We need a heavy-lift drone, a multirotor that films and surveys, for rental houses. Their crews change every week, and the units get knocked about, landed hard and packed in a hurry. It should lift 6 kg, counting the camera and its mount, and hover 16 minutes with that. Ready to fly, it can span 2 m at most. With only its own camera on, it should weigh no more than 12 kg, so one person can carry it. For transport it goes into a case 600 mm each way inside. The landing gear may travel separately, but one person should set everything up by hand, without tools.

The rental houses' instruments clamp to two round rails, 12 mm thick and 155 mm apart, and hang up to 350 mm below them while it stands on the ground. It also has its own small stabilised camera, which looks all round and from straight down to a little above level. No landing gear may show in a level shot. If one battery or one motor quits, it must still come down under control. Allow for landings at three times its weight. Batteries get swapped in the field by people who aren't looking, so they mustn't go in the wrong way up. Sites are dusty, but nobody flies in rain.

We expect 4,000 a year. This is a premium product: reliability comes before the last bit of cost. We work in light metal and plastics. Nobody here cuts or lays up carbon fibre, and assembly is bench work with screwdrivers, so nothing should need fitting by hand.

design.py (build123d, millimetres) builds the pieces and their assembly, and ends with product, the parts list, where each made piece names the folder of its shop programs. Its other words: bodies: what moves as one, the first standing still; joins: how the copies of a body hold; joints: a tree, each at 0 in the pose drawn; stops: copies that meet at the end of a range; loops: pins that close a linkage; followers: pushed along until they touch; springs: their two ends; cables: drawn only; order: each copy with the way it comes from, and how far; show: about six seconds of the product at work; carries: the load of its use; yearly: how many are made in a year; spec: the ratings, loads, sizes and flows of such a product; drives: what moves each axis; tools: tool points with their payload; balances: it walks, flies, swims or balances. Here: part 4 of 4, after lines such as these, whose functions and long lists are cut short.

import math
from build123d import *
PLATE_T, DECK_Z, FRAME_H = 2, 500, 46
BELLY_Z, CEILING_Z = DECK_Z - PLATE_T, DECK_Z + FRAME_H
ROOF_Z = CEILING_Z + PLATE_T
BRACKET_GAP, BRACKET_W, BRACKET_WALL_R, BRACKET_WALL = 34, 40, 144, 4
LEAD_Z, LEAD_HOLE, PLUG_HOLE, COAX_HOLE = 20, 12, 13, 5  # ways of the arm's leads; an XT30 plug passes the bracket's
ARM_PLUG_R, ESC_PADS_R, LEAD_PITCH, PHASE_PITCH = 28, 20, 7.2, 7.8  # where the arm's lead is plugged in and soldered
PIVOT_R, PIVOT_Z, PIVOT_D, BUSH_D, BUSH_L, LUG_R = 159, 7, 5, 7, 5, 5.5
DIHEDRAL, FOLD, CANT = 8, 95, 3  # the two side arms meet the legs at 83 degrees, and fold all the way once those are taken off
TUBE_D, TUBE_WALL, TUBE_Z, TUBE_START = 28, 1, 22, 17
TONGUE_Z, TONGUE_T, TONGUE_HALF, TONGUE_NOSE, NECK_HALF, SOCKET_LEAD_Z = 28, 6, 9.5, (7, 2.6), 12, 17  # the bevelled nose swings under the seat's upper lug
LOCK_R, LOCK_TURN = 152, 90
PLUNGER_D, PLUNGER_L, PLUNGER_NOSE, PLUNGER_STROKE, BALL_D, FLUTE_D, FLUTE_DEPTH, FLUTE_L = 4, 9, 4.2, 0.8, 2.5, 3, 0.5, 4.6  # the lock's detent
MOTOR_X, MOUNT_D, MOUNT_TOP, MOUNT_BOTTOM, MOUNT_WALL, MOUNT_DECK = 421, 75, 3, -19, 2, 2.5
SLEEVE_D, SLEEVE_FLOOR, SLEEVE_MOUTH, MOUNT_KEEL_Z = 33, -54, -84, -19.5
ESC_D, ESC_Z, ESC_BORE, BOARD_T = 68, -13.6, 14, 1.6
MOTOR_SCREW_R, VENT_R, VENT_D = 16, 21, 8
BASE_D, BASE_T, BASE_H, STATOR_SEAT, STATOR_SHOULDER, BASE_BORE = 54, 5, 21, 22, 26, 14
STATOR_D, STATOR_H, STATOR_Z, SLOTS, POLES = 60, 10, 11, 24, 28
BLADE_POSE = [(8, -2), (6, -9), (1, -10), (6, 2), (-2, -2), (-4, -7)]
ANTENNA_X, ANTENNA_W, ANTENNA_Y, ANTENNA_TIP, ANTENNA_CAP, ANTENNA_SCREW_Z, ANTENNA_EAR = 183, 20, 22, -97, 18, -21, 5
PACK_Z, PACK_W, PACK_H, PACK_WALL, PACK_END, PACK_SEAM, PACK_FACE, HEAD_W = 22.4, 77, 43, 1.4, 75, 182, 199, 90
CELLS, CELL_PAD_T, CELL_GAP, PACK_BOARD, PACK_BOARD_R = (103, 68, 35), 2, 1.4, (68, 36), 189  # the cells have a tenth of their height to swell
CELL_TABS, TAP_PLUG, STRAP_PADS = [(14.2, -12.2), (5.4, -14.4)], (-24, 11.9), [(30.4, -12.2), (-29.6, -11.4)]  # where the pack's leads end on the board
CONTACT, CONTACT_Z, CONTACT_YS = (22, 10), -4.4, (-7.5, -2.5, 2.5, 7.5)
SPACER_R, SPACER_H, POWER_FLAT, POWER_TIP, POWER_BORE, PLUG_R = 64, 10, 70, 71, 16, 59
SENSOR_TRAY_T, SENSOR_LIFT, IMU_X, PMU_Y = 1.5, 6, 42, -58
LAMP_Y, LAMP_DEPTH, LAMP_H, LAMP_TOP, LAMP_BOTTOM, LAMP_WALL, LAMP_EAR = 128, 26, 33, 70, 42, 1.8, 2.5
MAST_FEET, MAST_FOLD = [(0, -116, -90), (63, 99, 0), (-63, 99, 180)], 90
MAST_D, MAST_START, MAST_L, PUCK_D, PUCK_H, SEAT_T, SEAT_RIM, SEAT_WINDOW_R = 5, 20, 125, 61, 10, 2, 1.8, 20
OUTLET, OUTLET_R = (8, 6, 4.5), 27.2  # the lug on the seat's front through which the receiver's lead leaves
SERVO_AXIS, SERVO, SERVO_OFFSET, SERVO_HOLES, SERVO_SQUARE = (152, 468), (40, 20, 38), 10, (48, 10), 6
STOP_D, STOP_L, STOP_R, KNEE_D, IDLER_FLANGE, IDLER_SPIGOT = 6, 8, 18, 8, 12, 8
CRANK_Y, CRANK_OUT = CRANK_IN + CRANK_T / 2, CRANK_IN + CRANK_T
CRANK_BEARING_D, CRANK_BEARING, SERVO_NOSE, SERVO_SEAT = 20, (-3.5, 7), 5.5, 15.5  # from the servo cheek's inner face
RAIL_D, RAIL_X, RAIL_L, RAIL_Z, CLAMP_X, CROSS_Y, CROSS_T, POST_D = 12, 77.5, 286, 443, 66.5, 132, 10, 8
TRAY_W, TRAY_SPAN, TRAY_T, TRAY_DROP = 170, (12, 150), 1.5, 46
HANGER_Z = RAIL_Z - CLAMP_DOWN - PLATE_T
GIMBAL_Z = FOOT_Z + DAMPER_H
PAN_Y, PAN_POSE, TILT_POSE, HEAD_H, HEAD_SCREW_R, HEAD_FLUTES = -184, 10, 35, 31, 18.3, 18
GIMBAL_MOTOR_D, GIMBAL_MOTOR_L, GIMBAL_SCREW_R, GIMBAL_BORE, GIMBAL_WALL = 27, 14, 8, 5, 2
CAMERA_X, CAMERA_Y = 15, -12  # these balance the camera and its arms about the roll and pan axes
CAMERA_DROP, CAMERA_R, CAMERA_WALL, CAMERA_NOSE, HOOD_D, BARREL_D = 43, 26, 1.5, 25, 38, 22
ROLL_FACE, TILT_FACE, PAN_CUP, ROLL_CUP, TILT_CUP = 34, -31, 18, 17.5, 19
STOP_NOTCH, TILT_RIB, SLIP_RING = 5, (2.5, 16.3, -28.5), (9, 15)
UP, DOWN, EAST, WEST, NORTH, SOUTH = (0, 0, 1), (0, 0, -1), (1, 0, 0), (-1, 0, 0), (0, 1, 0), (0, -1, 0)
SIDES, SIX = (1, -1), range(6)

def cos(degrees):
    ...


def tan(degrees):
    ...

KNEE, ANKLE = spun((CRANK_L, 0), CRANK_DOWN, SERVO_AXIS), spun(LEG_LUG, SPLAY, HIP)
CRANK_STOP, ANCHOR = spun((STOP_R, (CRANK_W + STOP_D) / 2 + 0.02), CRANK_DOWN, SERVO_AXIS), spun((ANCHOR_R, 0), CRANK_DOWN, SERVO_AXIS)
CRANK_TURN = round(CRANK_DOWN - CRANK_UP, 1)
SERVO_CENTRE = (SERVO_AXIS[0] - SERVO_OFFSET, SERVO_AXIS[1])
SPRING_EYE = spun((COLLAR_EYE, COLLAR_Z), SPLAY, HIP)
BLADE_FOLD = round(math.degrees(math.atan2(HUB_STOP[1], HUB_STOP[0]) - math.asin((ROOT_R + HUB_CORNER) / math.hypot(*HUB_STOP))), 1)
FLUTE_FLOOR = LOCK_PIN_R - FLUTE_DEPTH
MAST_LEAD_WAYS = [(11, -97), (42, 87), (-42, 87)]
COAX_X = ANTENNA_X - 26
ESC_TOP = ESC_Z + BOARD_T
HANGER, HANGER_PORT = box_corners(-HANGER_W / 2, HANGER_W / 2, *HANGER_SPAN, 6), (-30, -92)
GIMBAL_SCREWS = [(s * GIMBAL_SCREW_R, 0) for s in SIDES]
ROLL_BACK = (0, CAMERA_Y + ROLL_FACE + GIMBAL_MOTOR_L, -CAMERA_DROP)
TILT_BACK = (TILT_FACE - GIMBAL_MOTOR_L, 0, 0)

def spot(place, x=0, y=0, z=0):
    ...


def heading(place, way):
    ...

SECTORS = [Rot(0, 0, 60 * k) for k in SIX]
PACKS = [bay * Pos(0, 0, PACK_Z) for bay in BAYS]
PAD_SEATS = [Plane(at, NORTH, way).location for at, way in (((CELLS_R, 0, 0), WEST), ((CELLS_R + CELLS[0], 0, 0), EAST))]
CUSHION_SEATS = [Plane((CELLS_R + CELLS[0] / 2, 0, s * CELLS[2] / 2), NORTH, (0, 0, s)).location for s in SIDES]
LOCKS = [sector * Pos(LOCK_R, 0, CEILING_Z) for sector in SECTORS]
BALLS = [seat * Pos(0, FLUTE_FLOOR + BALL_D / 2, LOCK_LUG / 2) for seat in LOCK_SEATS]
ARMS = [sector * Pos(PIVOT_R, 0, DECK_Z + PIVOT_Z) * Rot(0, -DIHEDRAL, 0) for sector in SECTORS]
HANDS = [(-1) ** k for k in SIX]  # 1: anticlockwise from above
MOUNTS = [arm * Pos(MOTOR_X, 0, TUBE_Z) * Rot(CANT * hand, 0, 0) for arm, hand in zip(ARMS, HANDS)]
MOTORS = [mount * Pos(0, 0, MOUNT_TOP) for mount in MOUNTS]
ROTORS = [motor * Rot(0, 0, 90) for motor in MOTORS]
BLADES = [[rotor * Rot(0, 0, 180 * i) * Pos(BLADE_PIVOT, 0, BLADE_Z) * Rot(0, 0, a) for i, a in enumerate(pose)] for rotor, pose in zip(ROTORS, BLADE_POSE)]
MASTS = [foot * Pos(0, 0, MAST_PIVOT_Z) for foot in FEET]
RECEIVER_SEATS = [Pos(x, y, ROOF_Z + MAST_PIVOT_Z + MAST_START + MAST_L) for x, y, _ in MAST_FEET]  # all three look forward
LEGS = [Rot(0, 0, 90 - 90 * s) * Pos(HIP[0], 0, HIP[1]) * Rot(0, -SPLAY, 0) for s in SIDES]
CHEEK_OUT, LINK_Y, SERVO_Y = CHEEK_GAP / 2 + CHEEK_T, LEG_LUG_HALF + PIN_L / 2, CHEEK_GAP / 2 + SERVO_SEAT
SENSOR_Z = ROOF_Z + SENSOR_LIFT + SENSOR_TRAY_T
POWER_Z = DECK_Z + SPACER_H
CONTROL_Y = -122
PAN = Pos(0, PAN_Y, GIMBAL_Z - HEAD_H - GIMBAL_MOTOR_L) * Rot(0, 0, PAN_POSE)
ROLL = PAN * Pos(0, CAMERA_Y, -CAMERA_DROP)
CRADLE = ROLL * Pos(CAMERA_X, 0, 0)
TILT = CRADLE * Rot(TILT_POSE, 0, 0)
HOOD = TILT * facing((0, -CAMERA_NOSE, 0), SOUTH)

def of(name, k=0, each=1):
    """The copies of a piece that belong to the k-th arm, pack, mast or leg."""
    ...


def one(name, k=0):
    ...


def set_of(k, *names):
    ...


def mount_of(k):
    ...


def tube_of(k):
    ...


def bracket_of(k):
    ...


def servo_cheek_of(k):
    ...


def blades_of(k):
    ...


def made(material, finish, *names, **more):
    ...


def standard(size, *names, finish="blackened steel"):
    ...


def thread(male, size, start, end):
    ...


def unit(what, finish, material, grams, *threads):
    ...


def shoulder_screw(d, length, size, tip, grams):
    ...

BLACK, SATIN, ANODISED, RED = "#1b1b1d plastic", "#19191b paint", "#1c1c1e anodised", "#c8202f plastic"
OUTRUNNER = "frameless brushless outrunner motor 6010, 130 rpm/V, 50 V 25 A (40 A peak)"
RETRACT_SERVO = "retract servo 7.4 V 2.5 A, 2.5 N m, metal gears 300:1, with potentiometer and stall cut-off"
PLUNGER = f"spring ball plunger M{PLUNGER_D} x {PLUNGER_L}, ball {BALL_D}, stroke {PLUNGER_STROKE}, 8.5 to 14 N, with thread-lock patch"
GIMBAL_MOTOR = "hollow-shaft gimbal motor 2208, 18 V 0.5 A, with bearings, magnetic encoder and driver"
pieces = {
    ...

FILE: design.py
    **made("stainless steel 303", "stainless steel", "Lock pin", "Motor shaft", "Bearing spacer", "Spring anchor", "Crank shaft", "Knee pin", "Idler pin"),
    **made("PA6-GF30", RED, "Lock knob", "Leg lever"),
    **made("PA6-GF30", BLACK, "Mast knuckle", "Antenna clamp", "Spring collar", "Mount cover", "Gimbal head"),
    **made("PA6-GF30", "#2c2c30 plastic", "Anticlockwise blade", "Clockwise blade"),
    **made("PC-ABS V0", BLACK, "Battery bay", "Pack case"),
    **made("PC-ABS V0", "#2c2c30 plastic", "Pack head", "Top cover"),

    **made("ASA", BLACK, "Lower cover", "Lamp housing", "Receiver seat", "Lens hood"),
    **made("ASA", "#e4e4e6 plastic", "Camera shell", "Camera motor shell", inside="black plastic"),
    **made("PC", "#d8d8dc plastic", "Arm lens", "Lamp lens", "Pack gauge"),
    **made("silicone", "#606064 plastic", "Pack button"),
    **made("rubber EPDM", "black rubber", "Lock gasket", "Fold pad", "Skid plug", "Rail plug"),
    **made("foam", "#232323 rubber", "Skid sleeve"),
    **made("FR4", "green plastic", "Speed controller", "Power board", "Pack board", "Lamp board"),
    **standard("ISO7380 M3x5", "Cant screw", "Key screw"),
    **standard("ISO7380 M3x6", "Board screw", "Top cover screw", "Mast foot screw", "Lamp screw", "Spacer screw", "Lower cover screw"),
    **standard("ISO7380 M3x8", "Lower plate screw", "Upper plate screw", "Motor screw", "Stop screw", "Cheek screw",
               "Knee screw", "Tray screw", "Strut screw", "Foot screw"),
    **standard("ISO7380 M3x16", "Cross bar screw"),
    **standard("ISO7380 M3x20", "Hub screw", "Rail clamp screw", "Lock seat screw"),
    **standard("ISO7380 M3x25", "Fold stop screw", "Post screw"),
    **standard("ISO7380 M4x8", "Crank screw", "Idler screw"),
    **standard("ISO7380 M4x10", "Lug screw"),
    **standard("ISO7380 M2.5x8", "Servo screw"),
    **standard("ISO7380 M2.5x12", "Mount cover screw"),
    **standard("ISO7380 M4x16", "Blade screw", finish="stainless steel"),
    **standard("ISO7380 M5x8", "Shaft screw"),
    **standard("ISO4762 M3x18", "Bar screw"),
    **standard("ISO4762 M3x12", "Mast screw", "Socket screw", "Mount screw"),
    **standard("ISO4762 M3x14", "Collar screw"),
    **standard("ISO4762 M3x16", "Antenna screw"),
    **standard("ISO7045 M2x5", "Gimbal stator screw", "Gimbal rotor screw"),
    **standard("ISO4017 M4x25", "Leg bolt"),
    **standard("TAPPING 2.9x9.5", "Bay screw"),
    **standard("TAPPING 2.2x6.5", "Head screw"),
    **standard("ISO10511 M3", "Collar nut", "Hanger nut"),
    **standard("ISO10511 M4", "Pivot nut", "Hip nut"),
    **standard("ISO7089 M4", "Lug washer"),
    **standard("BEARING 688", "Bearing outer ring", "Bearing inner ring", finish="steel"),
    "Pivot screw": shoulder_screw(PIVOT_D, BRACKET_W, 4, 7, 8),
    "Hip screw": shoulder_screw(PIVOT_D, 2 * CHEEK_OUT, 4, 7, 12),
    "Lug sleeve": unit("hardened steel spacer sleeve 7 x 4.1 x 3.3", "blackened steel", "steel", 0.6),
    "Lock plunger": unit(PLUNGER, "stainless steel", "stainless steel 303", 0.6, thread(True, PLUNGER_D, (0, 0, 0), (0, 0, PLUNGER_L))),
    "Plunger ball": unit(PLUNGER, "stainless steel", "stainless steel 420", 0.06),
    "Blade sleeve": unit("stainless spacer sleeve 7 x 4.1 x 7.6", "stainless steel", "stainless steel 303", 1.5),
    "Blade washer": unit("nylon washer 7.2 x 16 x 0.8", "#2c2c30 plastic", "PA6", 0.1),
    "Blade spring": unit("wave spring washer 7.2 x 16, 1.6 free, 40 N at 0.8", "stainless steel", "stainless steel 301", 0.2),  # drawn flat
    "Mast spring": unit("disc spring 8 x 3.2 x 0.5, 0.7 free, 350 N at 0.55", "blackened steel", "steel", 0.2),  # drawn flat
    "Preload spring": unit("wave spring washer for 16 mm bearings, 12.2 x 15.8, 1.5 free, 20 N at 0.8", "stainless steel", "stainless steel 301", 0.1),  # drawn flat
    **{name: unit("large washer DIN 9021 for M4", "blackened steel", "steel", 0.8) for name in ("Crank washer", "Idler washer")},
    **{name: unit("large washer DIN 9021 for M3", "blackened steel", "steel", 0.3) for name in ("Cheek washer", "Knee washer")},
    "Crank bush": unit("flanged plain bush 12 x 14 x 5, bronze-backed PTFE, 250 MPa static", "bronze", "bronze", 2.4),
    "Leg pin": unit("stainless spring pin ISO 8752, 3 x 30", "stainless steel", "stainless steel 301", 1),
    "Crank stop": unit("tapped spacer M3 x 8, 6 round", "stainless steel", "stainless steel 303", 1.4, thread(False, 3, (0, 0, 0), (0, 0, STOP_L))),
    **{name: unit("knurled broaching nut M3 for laminate", "zinc steel", "steel", 0.3, thread(False, 3, (0, 0, -1.5), (0, 0, 1.5))) for name in ("Cover nut", "Lamp nut", "Lower cover nut")},
    **{name: unit("flanged plain bush 5 x 7 x 5, bronze-backed PTFE, 250 MPa static", "bronze", "bronze", 1) for name in ("Arm bush", "Hip bush")},
    "Board spacer": unit("tapped spacer M3 x 10", "brass", "brass", 1.4, thread(False, 3, (0, 0, 0), (0, 0, SPACER_H))),
    "Tray post": unit("tapped spacer M3 x 46", SATIN, "aluminium", 1.6, thread(False, 3, (0, 0, 0), (0, 0, TRAY_DROP))),
    "Stator": unit(OUTRUNNER, "copper", "copper", 125),
    "Magnet ring": unit(OUTRUNNER, "steel", "steel", 46),
    "Servo case": unit(RETRACT_SERVO, BLACK, "aluminium", 62),
    "Servo output": unit(RETRACT_SERVO, "steel", "steel", 4),
    "Gimbal stator": unit(GIMBAL_MOTOR, SATIN, "aluminium", 20, *[thread(False, 2, (x, y, 0), (x, y, 3.8)) for x, y in GIMBAL_SCREWS]),
    "Gimbal rotor": unit(GIMBAL_MOTOR, SATIN, "steel", 14, *[thread(False, 2, (x, y, GIMBAL_MOTOR_L), (x, y, GIMBAL_MOTOR_L - 3.8)) for x, y in GIMBAL_SCREWS]),
    "Cell stack": unit("lithium polymer battery, six pouch cells, 22.2 V 4500 mAh, with thermistor", "aluminium", "lithium polymer", 510),
    "Cell pad": unit("self-adhesive insulating foam pad, 2 mm", "black rubber", "foam", 0.4),
    "Thermal pad": unit("soft insulating thermal pad, 6 W/m K, 25 x 11.5 x 4.5", "#707074 rubber", "silicone", 3),
    "Cell cushion": unit("self-adhesive soft foam pad, 3 mm", "black rubber", "foam", 0.4),
    **{f"Slip ring {part}": unit("capsule slip ring, 12 ways, 2 A, for video", BLACK, "PA6", grams) for part, grams in (("case", 2), ("rotor", 1))},
    **{f"{name} grommet": unit(f"rubber grommet for a {hole} mm hole in {panel:g} mm", "black rubber", "rubber EPDM", grams) for name, hole, panel, grams in (
        ("Bracket", PLUG_HOLE, BRACKET_WALL, 0.4), ("Socket", LEAD_HOLE, 6, 0.5), ("Motor", VENT_D, MOUNT_DECK + BASE_T, 0.4), ("Coax", COAX_HOLE, TUBE_WALL, 0.1))},
    **{name: unit("flanged cable bush for a 6 mm hole", BLACK, "PA6", 0.05) for name in ("Stator bush", "Rotor bush")},
    "Pack socket": unit("keyed blade battery socket with sprung contacts, 4 poles, 60 A", BLACK, "PA6", 5),
    "Pack plug": unit("keyed blade battery plug, 4 poles, 60 A, for boards", BLACK, "PA6", 5),
    "Flight controller": unit("flight controller with inertial sensors and barometer, 9 V 5 W", "aluminium", "aluminium", 66),
    "Inertial unit": unit("inertial measurement unit, CAN, 9 V 1 W", "aluminium", "aluminium", 40),
    "Power module": unit("power module, 52 V in, 9 V 3 A out", "aluminium", "aluminium", 45),
    "Radio": unit("video and control radio, 2.4 GHz, 18 V 8 W", SATIN, "aluminium", 70),
    "Receiver": unit("satellite receiver and compass, CAN, 9 V 0.5 W", "#ecebe9 plastic", "ABS", 37),
    "Antenna": unit("blade antenna 2.4 GHz", BLACK, "ABS", 14, thread(False, 3, (0, ANTENNA_EAR, ANTENNA_SCREW_Z), (0, ANTENNA_EAR + 8, ANTENNA_SCREW_Z))),
    "Gimbal controller": unit("gimbal controller and video encoder, 18 V 4 W", BLACK, "ABS", 45),
    "Camera module": unit("zoom camera module with inertial sensor and its own regulator, 18 V 3 W", "#0c0c10 plastic", "glass", 48),
    "Sensor damper": unit("silicone damping ball, 5 mm necks", "#707074 rubber", "silicone", 0.5),
    "Gimbal damper": unit("silicone damping ball with safety pin, 7 mm necks", "black rubber", "silicone", 3),
    "Leg spring": unit("extension spring 0.8 x 6.6, 52 coils, with long hook, 0.35 N/mm, 20 N as fitted, stroke 24", "stainless steel", "stainless steel 304", 7),
}

bodies, joins, joints, stops, loops, followers, drives, springs = {"frame": ["Lower plate-1"]}, [], [], [], [], [], [], []


def hinge(name, on, place, axis, members, **more):
    bodies[name] = members
    joints.append({"name": name, "type": "hinge", "on": on, "moves": name, "at": spot(place), "axis": heading(place, axis), **more})


def stop(joint, ends, *between):
    stops.extend({"joint": joint, "at": end, "between": list(between)} for end in ends)


def join(how, *pairs):
    joins.extend([a, b, how] for a, b in pairs)


for k in SIX:
    lock, arm, rotor = f"lock {k + 1}", f"arm {k + 1}", f"rotor {k + 1}"
    arm_tube, socket, base, bell, shaft = tube_of(k), *set_of(k, "Arm socket", "Motor base", "Motor bell", "Motor shaft")
    ball, detent = one("Plunger ball", k), f"detent {k + 1}"
    hinge(lock, "frame", LOCKS[k], UP, set_of(k, "Lock pin", "Lock knob"), range=[0, LOCK_TURN], holds_by=[ball, one("Lock pin", k)])
    bodies[detent] = [ball]
    joints.append({"name": detent, "type": "slide", "on": "frame", "moves": detent, "at": spot(BALLS[k]), "axis": heading(BALLS[k], NORTH),
                   "range": [0, round(PLUNGER_NOSE - FLUTE_FLOOR, 2)]})
    followers.append({"joint": detent, "between": [ball, one("Lock pin", k)], "toward": -1})
    stop(lock, (0, LOCK_TURN), one("Lock knob", k), "Upper plate-1")
    hinge(arm, "frame", ARMS[k], NORTH, [mount_of(k), arm_tube, *set_of(
        k, "Arm socket", "Socket grommet", "Motor grommet", ("Arm bush", 2), ("Socket screw", 2), ("Mount screw", 2), "Cant screw", "Key screw", "Speed controller", "Arm lens", "Mount cover",
        ("Mount cover screw", 3), "Motor base", ("Motor screw", 4), "Stator", ("Bearing outer ring", 2), "Preload spring"), *(set_of(k // 3, "Antenna clamp", "Antenna", "Antenna screw", "Coax grommet") if k % 3 == 0 else [])],
        range=[0, FOLD], holds_by=[one("Lock pin", k), socket], after={lock: LOCK_TURN})
    stop(arm, [0], socket, bracket_of(k))
    stop(arm, [FOLD], socket, one("Fold pad", k))
    hinge(rotor, arm, ROTORS[k], (0, 0, HANDS[k]), set_of(k, "Motor bell", "Motor shaft", "Shaft screw", ("Bearing inner ring", 2), "Bearing spacer", "Magnet ring", "Propeller hub",
                                                          "Hub plate", ("Hub screw", 2), ("Blade screw", 2), ("Blade sleeve", 2), ("Blade washer", 2), ("Blade spring", 2)))
    drives.append({"joint": rotor, "by": set_of(k, "Stator", "Magnet ring"), "rated": 0.9, "peak": 1.6, "speed": 33000})
    for i, copy in enumerate(blades_of(k)):
        name, ends = f"blade {k + 1}{'ab'[i]}", [round(s * BLADE_FOLD - BLADE_POSE[k][i], 1) for s in (-1, 1)]
        hinge(name, rotor, BLADES[k][i], UP, [copy], range=ends, holds_by=[of("Blade spring", k, 2)[i], copy])
        stop(name, ends, copy, one("Propeller hub", k))
    join("press", set_of(k, "Lock pin", "Lock knob"), (shaft, bell), *[(socket, b) for b in of("Arm bush", k, 2)], (base, of("Bearing outer ring", k, 2)[0]),
         *[(shaft, b) for b in of("Bearing inner ring", k, 2)])
    join("clamp", (socket, arm_tube), (mount_of(k), arm_tube))
    join("glue", (base, one("Stator", k)), (bell, one("Magnet ring", k)), (mount_of(k), one("Arm lens", k)), set_of(k, "Pack case", "Pack socket"),
         *[(one("Cell stack", k), pad) for pad in set_of(k, ("Cell pad", 2), ("Cell cushion", 2))], (one("Pack board", k), of("Cell pad", k, 2)[1]), set_of(k, "Pack head", "Pack gauge"),
         set_of(k, "Pack head", "Heat spreader"), set_of(k, "Heat spreader", "Thermal pad"), set_of(k, "Fold stop", "Fold pad"))
    join("glue", (one("Shaft screw", k), shaft), *[(bell, s) for s in of("Hub screw", k, 2)], *[(one("Propeller hub", k), s) for s in of("Blade screw", k, 2)])  # thread lock
    join("weld", set_of(k, "Pack case", "Pack head"))  # ultrasonic
    join("snap", set_of(k, "Pack head", "Battery bay"))  # the pack slides out by hand when both latches are pinched
    join("snap", (one("Bracket grommet", k), bracket_of(k)), (one("Socket grommet", k), socket), (one("Motor grommet", k), mount_of(k)))
    join("solder", (one("Pack plug", k), "Power board-1"))

for k, place in enumerate(MASTS):
    name, (knuckle, foot) = f"mast {k + 1}", set_of(k, "Mast knuckle", "Mast foot")
    hinge(name, "frame", place, NORTH, set_of(k, "Mast knuckle", "Mast rod", "Receiver seat", "Receiver"), range=[0, MAST_FOLD], holds_by=[knuckle, foot])
    stop(name, (0, MAST_FOLD), knuckle, foot)
    join("glue", set_of(k, "Mast knuckle", "Mast rod"), set_of(k, "Mast rod", "Receiver seat"), set_of(k, "Receiver seat", "Receiver"))
    join("glue", (one("Mast screw", k), foot))  # thread lock

# For transport each leg comes out of its socket, once its upper lever is eased and its spring unhooked; here it is part of the hip's body
GEAR = ("port", "starboard")
for k, (s, side) in enumerate(zip(SIDES, GEAR)):
    crank, leg, axis = f"{side} crank", f"{side} leg", (0, s, 0)
    leg_tube, skid = set_of(k, "Leg tube", "Skid tube")
    hinge(crank, "frame", Pos(s * SERVO_AXIS[0], CRANK_Y, SERVO_AXIS[1]), axis, set_of(
        k, "Servo output", "Crank shaft", "Retract crank", "Crank washer", "Crank screw", "Idler crank", "Knee pin", ("Knee washer", 2), ("Knee screw", 2), "Spring anchor"),
        range=[0, CRANK_TURN], lifted=True)
    hinge(leg, "frame", LEGS[k], SOUTH, set_of(k, "Leg socket", ("Hip bush", 2), ("Lug sleeve", 2), ("Lug washer", 2), ("Lug screw", 2), "Leg tube", ("Leg pin", 2),
                                               "Spring collar", "Collar screw", "Collar nut", "Skid tee", ("Leg lever", 2), ("Leg bolt", 2), "Skid tube", ("Skid sleeve", 2), ("Skid plug", 2)))
    for i, (t, end) in enumerate(zip(SIDES, ("rear", "front"))):
        link = f"{side} {end} link"
        hinge(link, crank, Pos(s * KNEE[0], t * LINK_Y, KNEE[1]), axis, [of("Retract link", k, 2)[i]])
        loops.append({"between": [link, leg], "at": [s * ANKLE[0], t * LINK_Y, ANKLE[1]], "axis": list(axis)})
        stop(crank, [0], set_of(k, "Retract crank", "Idler crank")[i], of("Crank stop", k, 2)[i])
        join("glue", (of("Knee screw", k, 2)[i], one("Knee pin", k)), (of("Lug screw", k, 2)[i], one("Leg socket", k)))  # thread lock
    drives.append({"joint": crank, "by": set_of(k, "Servo case", "Servo output"), "rated": 2.5, "peak": 4, "speed": 30})
    springs.append({"copy": one("Leg spring", k), "from": [crank, [s * ANCHOR[0], 0, ANCHOR[1]]], "to": [leg, [s * SPRING_EYE[0], 0, SPRING_EYE[1]]]})
    join("glue", set_of(k, "Crank screw", "Crank shaft"), set_of(k, "Idler screw", "Idler pin"))  # thread lock
    join("press", *[(servo_cheek_of(k), b) for b in of("Crank bush", k, 2)], *zip(set_of(k, "Leg socket", "Skid tee"), of("Leg pin", k, 2)))
    join("snap", (one("Coax grommet", k), tube_of(3 * k)))
    join("press", ("Lower plate-1", one("Lamp nut", k)), *[(one("Leg socket", k), b) for b in of("Hip bush", k, 2)],
         *[(skid, c) for c in set_of(k, ("Skid sleeve", 2), ("Skid plug", 2))], ("Upper plate-1", one("Cover nut", k)),
         *[(one("Payload rail", k), one("Rail plug", k + 2 * i)) for i in range(2)])
    join("clamp", *[(leg_tube, c) for c in set_of(k, "Leg socket", "Spring collar", "Skid tee")], (one("Antenna clamp", k), tube_of(3 * k)),
         *[(one("Payload rail", k), c) for c in of("Cross bar", 0, 2) + of("Rail clamp", 0, 8)[k::2]])
    join("glue", (skid, one("Skid tee", k)), ("Sensor tray-1", one("Inertial unit", k)))

# Thread lock is listed where a screw turns; all other screws in tapped metal have it too
join("glue", ("Sensor tray-1", "Flight controller-1"), ("Upper plate-1", "Power module-1"), ("Lower plate-1", "Radio-1"), ("Lamp housing-1", "Lamp lens-1"),
     ("Lamp housing-1", "Lamp board-1"), ("Damper plate-1", "Gimbal controller-1"), ("Lens hood-1", "Camera module-1"), ("Lens hood-1", "Camera motor shell-1"))
join("glue", *[(arm, bush) for k, arm in enumerate(("Pan arm-1", "Roll arm-1")) for bush in set_of(k, "Rotor bush", "Stator bush")])
join("glue", ("Gimbal head-1", "Slip ring case-1"), ("Gimbal rotor-1", "Slip ring rotor-1"))
join("press", *[("Lower plate-1", nut) for nut in of("Lower cover nut", 0, 3)])
join("weld", ("Camera motor shell-1", "Camera shell-1"))  # ultrasonic
for k in range(4):
    join("snap", *[(one("Sensor damper", k), p) for p in ("Upper plate-1", "Sensor tray-1")], *[(one("Gimbal damper", k), p) for p in (one("Damper foot", k), "Damper plate-1")])


def gimbal_motor(part, k):
    return set_of(k, f"Gimbal {part}", (f"Gimbal {part} screw", 2))


hinge("pan", "frame", PAN, UP, ["Pan arm-1", "Slip ring rotor-1", *set_of(0, "Rotor bush", "Stator bush"), *gimbal_motor("rotor", 0), *gimbal_motor("stator", 1)], range=[-320 - PAN_POSE, 320 - PAN_POSE])
hinge("roll", "pan", ROLL, NORTH, ["Roll arm-1", *set_of(1, "Rotor bush", "Stator bush"), *gimbal_motor("rotor", 1), *gimbal_motor("stator", 2)], range=[-40, 40])
hinge("tilt", "roll", TILT, EAST, [*set_of(0, "Camera motor shell", "Camera shell", "Lens hood", "Camera module"), *gimbal_motor("rotor", 2)], range=[-30 - TILT_POSE, 90 - TILT_POSE])
drives += [{"joint": name, "by": set_of(k, "Gimbal stator", "Gimbal rotor"), "rated": 0.04, "peak": 0.08, "speed": speed}
           for k, (name, speed) in enumerate((("pan", 180), ("roll", 120), ("tilt", 120)))]


def put(names, way=None, travel=30, place=Pos(), **more):
    return {"put": [names] if isinstance(names, str) else names, **({"from": heading(place, way), "travel": travel} if way else {}), **more}


def group(name, *steps):
    return {"group": name, "steps": list(steps)}


def arm_steps(k):
    at, motor = MOUNTS[k], MOTORS[k]
    outer, inner, bushes = of("Bearing outer ring", k, 2), of("Bearing inner ring", k, 2), of("Arm bush", k, 2)
    antenna = [put(one("Antenna clamp", k // 3), WEST, 200, at), put(one("Antenna", k // 3), NORTH, 30, ARMS[k]), put(one("Antenna screw", k // 3), SOUTH, 25, ARMS[k]),
               put(one("Coax grommet", k // 3), DOWN, 10, at)]
    return [
        group(f"bell {k + 1}", put(one("Motor bell", k)), put(one("Motor shaft", k), UP, 40, motor), put(one("Magnet ring", k), DOWN, 30, motor)),
        group(f"motor {k + 1}", put(one("Motor base", k)), put([outer[0], inner[0]], DOWN, 15, motor), put(set_of(k, "Bearing spacer", "Preload spring"), UP, 25, motor),
              put([outer[1], inner[1]], UP, 15, motor),
              put(one("Stator", k), UP, 25, motor), put(f"@bell {k + 1}", UP, 40, motor), put(one("Shaft screw", k), DOWN, 15, motor)),
        group(f"arm {k + 1}", put(mount_of(k)), put(f"@motor {k + 1}", UP, 25, at), put(of("Motor screw", k, 4), DOWN, 35, at), put(one("Motor grommet", k), DOWN, 35, at),
              put(one("Speed controller", k), DOWN, 25, at), put(one("Arm lens", k), DOWN, 25, at), put(one("Mount cover", k), DOWN, 20, at), put(of("Mount cover screw", k, 3), DOWN, 20, at),
              put(tube_of(k), WEST, 45, at), put(one("Cant screw", k), UP, 12, at), put(of("Mount screw", k, 2), NORTH, 25, at), *(antenna if k % 3 == 0 else []),
              put(one("Arm socket", k), WEST, 45, at), put(one("Socket grommet", k), WEST, 30, ARMS[k]), put(one("Key screw", k), UP, 12, ARMS[k]),
              put(of("Socket screw", k, 2), NORTH, 25, ARMS[k]), put(bushes[0], NORTH, 12, ARMS[k]), put(bushes[1], SOUTH, 12, ARMS[k])),
        put(f"@arm {k + 1}", EAST, 50, SECTORS[k]), put(one("Pivot screw", k), NORTH, 55, ARMS[k]), put(one("Pivot nut", k), SOUTH, 15, ARMS[k]),
        put(one("Lock pin", k), UP, 20)]


def lock_steps(k):
    at = SECTORS[k]
    return [put(one("Bracket grommet", k), EAST, 30, at),
            group(f"lock seat {k + 1}", put(one("Lock seat", k)), put(set_of(k, "Lock plunger", "Plunger ball"), NORTH, 15, at)),
            put(f"@lock seat {k + 1}", EAST, 30, at), put(of("Lock seat screw", k, 2), EAST, 30, at), put(one("Fold pad", k), EAST, 15, at)]


def propeller_steps(k):
    at = ROTORS[k]
    return [put(one("Propeller hub", k), UP, 20, at), put(of("Blade sleeve", k, 2), UP, 15, at), put(of("Blade washer", k, 2), UP, 15, at),
            put(blades_of(k), UP, 20, at), put(of("Blade spring", k, 2), UP, 10, at),
            put(one("Hub plate", k), UP, 10, at), put(set_of(k, ("Hub screw", 2), ("Blade screw", 2)), UP, 25, at)]


def pack_steps(k):
    """The board stands 8 proud of the open case, face out, while tabs, straps and tap lead are soldered and plugged; the head goes on last."""
    at = PACKS[k]
    return [group(f"pack head {k + 1}", put(one("Pack head", k)), *[put(copy, WEST, 40, at) for copy in set_of(k, "Heat spreader", "Thermal pad", "Pack gauge", "Pack button")]),
            group(f"cells {k + 1}", put(one("Cell stack", k)), *[put(pad, UP, 10, at * seat) for pad, seat in zip(set_of(k, ("Cell pad", 2), ("Cell cushion", 2)), PAD_SEATS + CUSHION_SEATS)]),
            group(f"pack {k + 1}", put(one("Pack case", k)), put(one("Pack socket", k), EAST, 115, at), put(f"@cells {k + 1}", EAST, 110, at),
                  put(one("Pack board", k), EAST, 15, at), put(f"@pack head {k + 1}", EAST, 40, at)),
            put(f"@pack {k + 1}", EAST, 125, at)]


def retract_steps(k):
    """The bars are screwed to the frame before the cranks hide their screws; the cheeks then go onto their spigots. Of each pair, the rear copy comes first."""
    side, washers, screws = GEAR[k], of("Cheek washer", k, 4), of("Cheek screw", k, 4)
    bushes, journals, links, crank_stops, stop_screws = (of(name, k, 2) for name in ("Hip bush", "Crank bush", "Retract link", "Crank stop", "Stop screw"))

    def screwed(i, *names):
        return [put(of(name, k, 2)[i], (NORTH, SOUTH)[i], 20) for name in names]

    return [group(f"{side} knee", put(one("Knee pin", k)), put(links[0], NORTH, 12), put(links[1], SOUTH, 12)),
            group(f"{side} front cheek", put(one("Retract cheek", k)), put([one("Idler pin", k), crank_stops[1]], NORTH, 12), put(one("Idler washer", k), SOUTH, 12),
                  put([one("Idler screw", k), stop_screws[1]], SOUTH, 15)),
            group(f"{side} retract", put(servo_cheek_of(k)), put(journals[0], SOUTH, 12), put(journals[1], NORTH, 20), put(crank_stops[0], SOUTH, 20), put(stop_screws[0], NORTH, 20),
                  put(one("Crank shaft", k), NORTH, 30),
                  *[put(copy, SOUTH, 15) for copy in (*set_of(k, "Retract crank", "Crank washer", "Crank screw"), f"@{side} knee")], *screwed(0, "Knee washer", "Knee screw"),
                  *[put(copy, SOUTH, 15) for copy in set_of(k, "Spring anchor", "Idler crank")], *screwed(1, "Knee washer", "Knee screw"),
                  put(set_of(k, "Servo case", "Servo output"), NORTH, 25), put(of("Servo screw", k, 4), NORTH, 40)),
            put(of("Retract bar", k, 2), DOWN, 20), put(of("Bar screw", k, 4), DOWN, 30),
            put(f"@{side} retract", path=[[0, 5, 0], [0, 0, -40]]), put(washers[:2], NORTH, 25), put(screws[:2], NORTH, 25),
            put(f"@{side} front cheek", path=[[0, -12, 0], [0, 0, -110]]), put(washers[2:], SOUTH, 15), put(screws[2:], SOUTH, 15),
            group(f"{side} socket", put(one("Leg socket", k)), put(bushes[0], NORTH, 12, LEGS[k]), put(bushes[1], SOUTH, 12, LEGS[k]), put(of("Leg pin", k, 2)[0], NORTH, 35)),
            put(f"@{side} socket", path=[[-20 * SIDES[k], 0, 0], [0, 0, -110]]), put(one("Hip screw", k), SOUTH, 80), put(one("Hip nut", k), NORTH, 15),
            *[step for i in range(2) for step in screwed(i, "Lug sleeve", "Lug washer", "Lug screw")]]


def leg_steps(k):
    at, sleeves, plugs, name = LEGS[k], of("Skid sleeve", k, 2), of("Skid plug", k, 2), f"{GEAR[k]} leg"
    return [*[group(f"{GEAR[k]} {end} lever", put(lever), put(bolt, SOUTH, 30, at))
              for end, lever, bolt in zip(("upper", "lower"), of("Leg lever", k, 2), of("Leg bolt", k, 2))],
            group(name, put(one("Skid tube", k)), put(one("Skid tee", k), NORTH, 310, at), put(of("Leg pin", k, 2)[1], NORTH, 35, at),
                  put(plugs[0], NORTH, 15, at), put(plugs[1], SOUTH, 15, at),
                  put(sleeves[0], NORTH, 210, at), put(sleeves[1], SOUTH, 210, at), put(one("Leg tube", k), UP, 50, at), put(f"@{GEAR[k]} lower lever", SOUTH, 25, at),
                  put(one("Spring collar", k), UP, 230, at), put(one("Collar screw", k), NORTH, 25, at), put(one("Collar nut", k), SOUTH, 15, at)),
            put(f"@{name}", DOWN, 70, at), put(f"@{GEAR[k]} upper lever", SOUTH, 25, at), put(one("Leg spring", k), path=[heading(at, (6, 0, 0)), heading(at, (0, 0, -40)), heading(at, (30, 0, 0))])]


def motor_steps(k, part, at, way, travel):
    """A gimbal motor is set on its seat from way and screwed on from behind."""
    return [put(set_of(k, "Gimbal stator", "Gimbal rotor"), way, travel, at), put(of(f"Gimbal {part} screw", k, 2), [-v for v in way], 12, at)]


order = [
    put("Lower plate-1"), put(of("Lamp nut", 0, 2) + of("Lower cover nut", 0, 3), UP, 10), put([bracket_of(k) for k in SIX], UP, 20), put(of("Lower plate screw", 0, 12), DOWN, 15),
    put(of("Fold stop", 0, 6), DOWN, 15), put(of("Fold stop screw", 0, 12), DOWN, 30),
    put("Radio-1", DOWN), put(of("Board spacer", 0, 6), UP, 15), put(of("Spacer screw", 0, 6), DOWN, 15),
    group("power board", put("Power board-1"), put(of("Pack plug", 0, 6), UP, 15)), put("@power board", UP, 50), put(of("Board screw", 0, 6), UP, 15),
    group("lamp", put("Lamp housing-1"), put("Lamp lens-1", path=[[0, -3, 0], [0, 0, 40]]), put("Lamp board-1", path=[[0, 1, 0], [0, 0, 40]])),
    put("@lamp", DOWN), put(of("Lamp screw", 0, 2), DOWN, 15), put(of("Rail post", 0, 4), DOWN, 15), put(of("Post screw", 0, 4), UP, 50),
    *[step for k in SIX for step in lock_steps(k)],
    *retract_steps(0), *retract_steps(1), *[step for k in SIX for step in arm_steps(k)], put(of("Battery bay", 0, 6), UP, 55),
    group("upper plate", put("Upper plate-1"), put(of("Cover nut", 0, 2), DOWN, 10), put(of("Mast foot", 0, 3), UP, 15), put(of("Mast foot screw", 0, 6), DOWN, 12),
          put(of("Mast knuckle", 0, 3), UP), *[put(copy, SOUTH, 15, at) for k, at in enumerate(MASTS) for copy in set_of(k, "Mast spring", "Mast screw")],
          put(of("Sensor damper", 0, 4), UP, 15)),
    put("@upper plate", UP), put(of("Upper plate screw", 0, 24) + of("Bay screw", 0, 12), UP, 20), put(of("Lock gasket", 0, 6), UP, 15), put(of("Lock knob", 0, 6), UP, 20),
    put("Sensor tray-1", UP, 15), put(["Flight controller-1", "Power module-1", *of("Inertial unit", 0, 2)], UP),
    put("Top cover-1", UP, 50), put(of("Top cover screw", 0, 2), UP),
    put(of("Mast rod", 0, 3), UP, 20), put(of("Receiver seat", 0, 3), UP, 15), put(of("Receiver", 0, 3), UP, 15),
    group("camera", put("Camera motor shell-1"), *motor_steps(2, "rotor", TILT, WEST, 20),
          group("lens", put("Lens hood-1"), put("Camera module-1", DOWN, 20, HOOD)), put("@lens", EAST, 40, TILT), put("Camera shell-1", EAST, 40, TILT)),
    group("roll arm", put("Roll arm-1"), put("Rotor bush-2", SOUTH, 10, ROLL), put("Stator bush-2", WEST, 10, ROLL),
          *motor_steps(1, "rotor", ROLL, NORTH, 20), put("@camera", EAST, 60, ROLL), put(of("Gimbal stator screw", 2, 2), WEST, 12, ROLL)),
    group("gimbal", put("Pan arm-1"), put("Rotor bush-1", DOWN, 10, PAN), put("Stator bush-1", NORTH, 10, PAN),
          *motor_steps(0, "rotor", PAN, UP, 25), put("Gimbal head-1", UP, 20), put(of("Gimbal stator screw", 0, 2), UP, 40), put(["Slip ring case-1", "Slip ring rotor-1"], UP, 40),
          put("@roll arm", SOUTH, 40, PAN), put(of("Gimbal stator screw", 1, 2), NORTH, 12, PAN), put("Damper plate-1", UP, 15), put(of("Head screw", 0, 3), UP, 15),
          put("Gimbal controller-1", UP, 20), put(of("Gimbal damper", 0, 4), DOWN, 40), put(of("Damper foot", 0, 4), DOWN, 25)),
    group("hanger", put("Hanger plate-1"), put(of("Hanger strut", 0, 4), DOWN, 15), put(of("Strut screw", 0, 4), UP, 15), put("@gimbal", DOWN, 50), put(of("Foot screw", 0, 4), DOWN, 25)),
    group("rails", put("Cross bar-2"), put(of("Payload rail", 0, 2), NORTH, 30), *[put(of("Rail clamp", i, 2), NORTH, 275) for i in range(4)], put("Cross bar-1", NORTH, 30),
          put(of("Rail plug", 0, 2), NORTH, 15), put(of("Rail plug", 1, 2), SOUTH, 15), put(of("Rail clamp screw", 0, 8), UP, 25), put(of("Tray post", 0, 4), DOWN, 15),
          put("@hanger", DOWN, 30), put(of("Hanger nut", 0, 4), DOWN, 10)),
    put("Lower cover-1", DOWN, 40), put(of("Lower cover screw", 0, 3), DOWN, 35),  # once the leads of servos, radio, lamp and gimbal are plugged in
    put("@rails", DOWN, 70), put(of("Cross bar screw", 0, 4), DOWN, 30),
    put("Equipment tray-1", DOWN, 15), put(of("Tray screw", 0, 4), DOWN, 15), *leg_steps(0), *leg_steps(1),
    *[step for k in SIX for step in propeller_steps(k)], *[step for k in SIX for step in pack_steps(k)]]


def lead(d, *stretches, bend=3.6, finish="black rubber"):
    """A cable along the corners of each (body, place, corners), bent at each to so many diameters' radius."""
    corners = [(body, Vector(spot(place, *p))) for body, place, points in stretches for p in points]
    ways = [(b - a).normalized() for (_, a), (_, b) in zip(corners, corners[1:])]
    through = [(*corners[0], ways[0])]
    for (body, at), before, after in zip(corners[1:], ways, ways[1:]):
        half, r = before.get_angle(after) / 2, bend * d
        middle = [(body, at + (after - before).normalized() * (r / cos(half) - r), (before + after).normalized())] if half > 20 else []
        through += [(body, at - before * r * tan(half), before), *middle, (body, at + after * r * tan(half), after)] if half > 8 else [(body, at, (before + after).normalized())]
    through.append((*corners[-1], ways[-1]))
    return {"d": d, "finish": finish, "through": [[body, [round(v, 2) for v in at], [round(v, 3) for v in way]] for body, at, way in through]}


def on_frame(*corners):
    return "frame", Pos(), corners


# Rails: 44.4 V, 45 A in loaded hover and 120 A at full thrust, from three strings of two packs that join on the power board: 40 A a plug, and 60 A with
#   one string lost. Each pack's button wakes its board, which charges the bus's 1.5 mF through 10 ohms for 0.1 s (5 A at most), then switches it; it guards
#   its cells and its switches, each by a thermistor, and has a 70 A fuse. 18 V 3 A, and 7.4 V 5 A for each servo, come from the power board's three fused
#   converters, which start at 33 V; 9 V 3 A comes from the fused power module. The pack buttons cut all of them.
# In a pack two copper tabs and a flat tap lead pass round the board's edge from the cells; two sleeved straps of 10 x 0.5 go on to the socket.
# Flat leads are given by their thickness, and the pack's data wires run with the straps
# Rotor motors, 20 A each at full thrust: the speed controller under each one, by its three-core phase lead; its shunt holds the current to 25 A.
#   The arm lead is coaxial, 16 AWG, with the throttle pair in its sleeve, and ends in an XT30 and a JST GH plug on the power board, behind a 30 A fuse;
#   it slides in the bracket's grommet, and a loop inside the frame pays out 35 mm when the arm folds.
# Retract servos with their potentiometers, 7.4 V 2.5 A each (4 A peak): driver inside, by the servo leads from Micro-Fit plugs on the power board.
#   Each has its own converter (the port one also feeds the lamp: 4.2 A at peak) and, as they turn opposite ways, its own channel from the flight controller.
# Gimbal motors with their encoders and drivers, 18 V 1.5 A, and the camera, 18 V 0.2 A: gimbal controller, by the gimbal lead, then by the slip ring
#   and from motor to motor through the hollow shafts, in a bundle of micro-coaxial cores that carries both poles, data and video.
# Receivers and inertial units, 9 V: flight controller, by their CAN leads. Its harness takes throttle, servo, lamp, pack data and USB lines to the
#   power board, and the lamp's six-core lead takes the USB on to its socket.
# Radio, 18 V, and lamp, 7.4 V: power board. The radio's data lead takes the pilot's commands to the flight controller and brings telemetry back;
#   each antenna has its coaxial lead inside a side arm, and the camera a video and control lead to the radio.
BOARD_TOP, WAY_Z, FLOOR_Z = POWER_Z + BOARD_T, DECK_Z + LEAD_Z + 1.5, ROOF_Z + 2
NOTCH_Z, RADIO_Z, CONTROL_TOP, COAX_Z = BELLY_Z - 4, BELLY_Z - 12, GIMBAL_Z + PLATE_T + 14, SOCKET_LEAD_Z - 2.6
PACK_BOARD_TOP, CELL_EDGE, POLE_COLOURS = PACK_BOARD_R + BOARD_T, CELLS[2] / 2 + 0.35, ("red rubber", "black rubber")
cables = []

for k in SIX:
    arm = f"arm {k + 1}"
    cables += [
        lead(4.2, ("frame", SECTORS[k], [(ARM_PLUG_R, 0, BOARD_TOP + 2), (ARM_PLUG_R, 0, CEILING_Z - 2.6), (62, 0, CEILING_Z - 2.6), (92, 0, DECK_Z + 7),
                                         (118, 0, WAY_Z), (BRACKET_WALL_R, 0, WAY_Z)]),
             (arm, ARMS[k], [(TUBE_START - 3, 0, SOCKET_LEAD_Z + 1)]), (arm, MOUNTS[k], [(SLEEVE_FLOOR - 4, 0, -1), (-32, 0, -4.6), (-ESC_PADS_R, 0, ESC_TOP + 1)]), bend=3.5),
        lead(4, (arm, MOUNTS[k], [(0, -ESC_PADS_R, ESC_TOP), (0, -VENT_R, MOUNT_TOP + STATOR_Z - 2.8)])),
        *[lead(1.4, ("frame", PACKS[k], [(PACK_BOARD_R + 0.8, s * 34.7, -13), (PACK_END + 4.5, s * 35, CONTACT_Z - 4),
                                         (PACK_END + 4.5, s * (CONTACT[0] / 2 + 2), CONTACT_Z - 4)]), finish=colour) for s, colour in zip(SIDES, POLE_COLOURS)],
        *[lead(0.5, ("frame", PACKS[k], [(PACK_BOARD_R + 0.8, s * 34.7, -13), (PACK_BOARD_TOP + 2.6, s * 34.7, -13), (PACK_BOARD_TOP + 0.3, y, -13)]), finish="copper")
          for s, (y, _) in zip(SIDES, STRAP_PADS)],
        *[lead(0.7, ("frame", PACKS[k], [(PACK_SEAM, y, -CELL_EDGE), (PACK_BOARD_TOP + 2.6, y, -CELL_EDGE), (PACK_BOARD_TOP + 0.4, y, z + 2)]), bend=4, finish=colour)
          for (y, z), colour in zip(CELL_TABS, POLE_COLOURS)],
        lead(0.3, ("frame", PACKS[k], [(PACK_SEAM, TAP_PLUG[0], CELL_EDGE - 0.2), (PACK_BOARD_TOP + 1, TAP_PLUG[0], CELL_EDGE - 0.2), (PACK_BOARD_TOP + 1, TAP_PLUG[0], TAP_PLUG[1] + 3)]))]

for k, (x, y, _) in enumerate(MAST_FEET):
    s, top = math.copysign(1, x), RECEIVER_SEATS[k].position.Z
    down = [(x, y - OUTLET_R, top + SEAT_T + OUTLET[2]), (x, y - OUTLET_R, top - 10), (x, y - 4, top - 22), (x, y - 4, top - 80)]
    (notch_x, notch_y), side = MAST_LEAD_WAYS[k], 12 * s
    inside = [(x + side, y - 4, ROOF_Z + 40), (notch_x, y - 2, FLOOR_Z), (notch_x, notch_y + 8, FLOOR_Z), (notch_x, notch_y + 19, FLOOR_Z + 17), (notch_x, -32, FLOOR_Z + 17)] if k == 0 else [
        (x - side, y - 3, ROOF_Z + 46), (notch_x, y + 8, FLOOR_Z), (notch_x, notch_y - 14, FLOOR_Z), (16 * s, 48, SENSOR_Z + 8), (16 * s, 32, SENSOR_Z + 8)]
    cables.append(lead(2.5, (f"mast {k + 1}", Pos(), down), on_frame(*inside)))

for s, k in zip(SIDES, (0, 3)):
    rear = SERVO_Y + SERVO[2] - SERVO_NOSE - 8
    servo_way = [(s * 6, 35, POWER_Z), (s * 6, 35, RADIO_Z), (s * 42, 29, NOTCH_Z), (s * 70, 36, NOTCH_Z), (s * 150, rear, NOTCH_Z), (s * 186, rear, NOTCH_Z - 3),
                 (s * 186, rear, SERVO_AXIS[1]), (s * (SERVO_CENTRE[0] + SERVO[0] / 2), rear, SERVO_AXIS[1])]
    cables += [
        *[lead(1.2, ("frame", Pos(0, 1.2 * i, 0), servo_way), bend=8, finish=f"{colour} rubber") for i, colour in ((-1, "black"), (0, "red"), (1, "black"))],
        lead(1.4, on_frame((s * 2.5, 24, RADIO_Z), (s * 2.5, 31, RADIO_Z), (s * 2.5, 31, DECK_Z + 4), (s * 20, 22, DECK_Z + 4), (s * 14, -18, DECK_Z + 4), (s * 44, -22, DECK_Z + 4),
                           (s * 50, 6, DECK_Z + 4), (s * 72, 6, DECK_Z + 4), (s * 90, 0, DECK_Z + 8), (s * 128, 0, WAY_Z - 4.5), (s * BRACKET_WALL_R, 0, WAY_Z - 4.5)),
             (f"arm {k + 1}", ARMS[k], [(TUBE_START - 3, 0, COAX_Z), (COAX_X, 0, COAX_Z), (COAX_X, 0, 2), (COAX_X + 7, 13, 3), (ANTENNA_X - ANTENNA_W / 2 + 1, 13, 3)])),
        lead(3, on_frame((s * (IMU_X - 13.5), 0, SENSOR_Z + 10), (s * 21, 0, SENSOR_Z + 10)))]

cables += [
    lead(2.5, on_frame((-1, 27, BOARD_TOP), (-6, 22, FLOOR_Z + 1), (-6, PMU_Y + 17, FLOOR_Z + 1))),
    lead(3, on_frame((-8, PMU_Y + 17, SENSOR_Z + 3.5), (-8, -32, SENSOR_Z + 3.5))),
    lead(4, on_frame((5, 32, SENSOR_Z + 12), (5, 52, SENSOR_Z + 12), (5, 52, BOARD_TOP))),
    lead(2, on_frame((-9, 24, RADIO_Z), (-9, 33, RADIO_Z), (-9, 33, DECK_Z + 4), (0, 0, DECK_Z + 4), (0, 0, FLOOR_Z + 1), (-2, 52, FLOOR_Z + 1), (-6, 52, SENSOR_Z + 14),
                     (-8, 32, SENSOR_Z + 14)), bend=3.1),
    lead(2.5, on_frame((0, 43, POWER_Z), (0, 43, RADIO_Z - 3), (0, 24, RADIO_Z - 3))),
    lead(2, on_frame((9, 45, POWER_Z), (9, 45, RADIO_Z + 4), (0, 60, NOTCH_Z), (0, 76, NOTCH_Z), (20, 100, NOTCH_Z), (20, LAMP_Y + 5, NOTCH_Z), (4, LAMP_Y + 5, NOTCH_Z - 6),
                     (4, LAMP_Y - 8, NOTCH_Z - 6))),
    lead(3, on_frame((-9, 43, POWER_Z), (-9, 43, RADIO_Z - 4), (-44, 28, RADIO_Z - 4), (-44, -26, NOTCH_Z), (-66, -38, NOTCH_Z), (HANGER_PORT[0] - 4, HANGER_PORT[1], RAIL_Z + 20),
                     (HANGER_PORT[0] - 4, HANGER_PORT[1], HANGER_Z - 14), (-14, CONTROL_Y + 14, CONTROL_TOP + 14), (-14, CONTROL_Y + 14, CONTROL_TOP))),
    lead(4, on_frame((0, -24, NOTCH_Z - 0.5), (0, -78, NOTCH_Z - 0.5), (HANGER_PORT[0] + 3, HANGER_PORT[1], RAIL_Z + 14), (HANGER_PORT[0] + 3, HANGER_PORT[1], HANGER_Z - 12),
                     (8, CONTROL_Y + 22, CONTROL_TOP + 16), (10, CONTROL_Y + 18, CONTROL_TOP))),
    # The gimbal's harness is a bundle of micro-coaxial cores.
    lead(2, on_frame((0, CONTROL_Y - 31, CONTROL_TOP - 5), (0, PAN_Y + 14, CONTROL_TOP + 6), (0, PAN_Y, CONTROL_TOP + 2), (0, PAN_Y, GIMBAL_Z - HEAD_H + GIMBAL_WALL + SLIP_RING[1])), bend=3.1),
    lead(2, ("pan", PAN, [(0, 0, GIMBAL_MOTOR_L + GIMBAL_WALL - 8), (0, 0, -7), (9.5, 20, -7), (9.5, ROLL_BACK[1] + 6, 23 - CAMERA_DROP), (0, ROLL_BACK[1] + 8, -CAMERA_DROP), ROLL_BACK]), bend=3.1),
    lead(2, ("pan", PAN, [ROLL_BACK]), ("roll", CRADLE, [(-CAMERA_X, ROLL_FACE - 8, 0), (-29, ROLL_FACE - 9, 10), (TILT_BACK[0] - 5, 22, 10), (TILT_BACK[0] - 8, 0, 0), TILT_BACK]), bend=3.1),
    lead(2, ("roll", CRADLE, [TILT_BACK]), ("tilt", TILT, [(-13, 0, 0)]))]


def flight(turns, **others):
    return {"move": {**{f"rotor {k + 1}": 360 * turns for k in SIX}, **others}, "seconds": 1.6, "steady": True}


product = {
    "name": "Heavy-lift hexacopter",
    "yearly": 4000,
    "pieces": pieces, "bodies": bodies, "joins": joins, "joints": joints, "stops": stops, "loops": loops, "followers": followers, "springs": springs, "drives": drives,
    "tools": [{"on": "Payload rail-1", "at": [0, 0, RAIL_Z], "payload_kg": 6}],
    "balances": True,
    "cables": cables,
    "order": order,
    "show": [flight(2), flight(6, **{f"{side} crank": CRANK_TURN for side in GEAR}), flight(10, pan=200, tilt=45, roll=20),
             flight(14, pan=-130, tilt=-45, roll=-20), flight(17, pan=0, tilt=0, roll=0, **{f"{side} crank": 0 for side in GEAR})],
    "carries": [{"on": of("Payload rail", 0, 2), "newtons": 59}],  # the 6 kg of payload; camera, hanger and tray count toward it
    # 9.5 kg with standard packs, and an estimated 0.7 kg for camera, hanger, tray and sleeves
    "spec": {"grams": 10200, "volts": 44.4, "watts": 2000, "run_hours": 0.27},
}
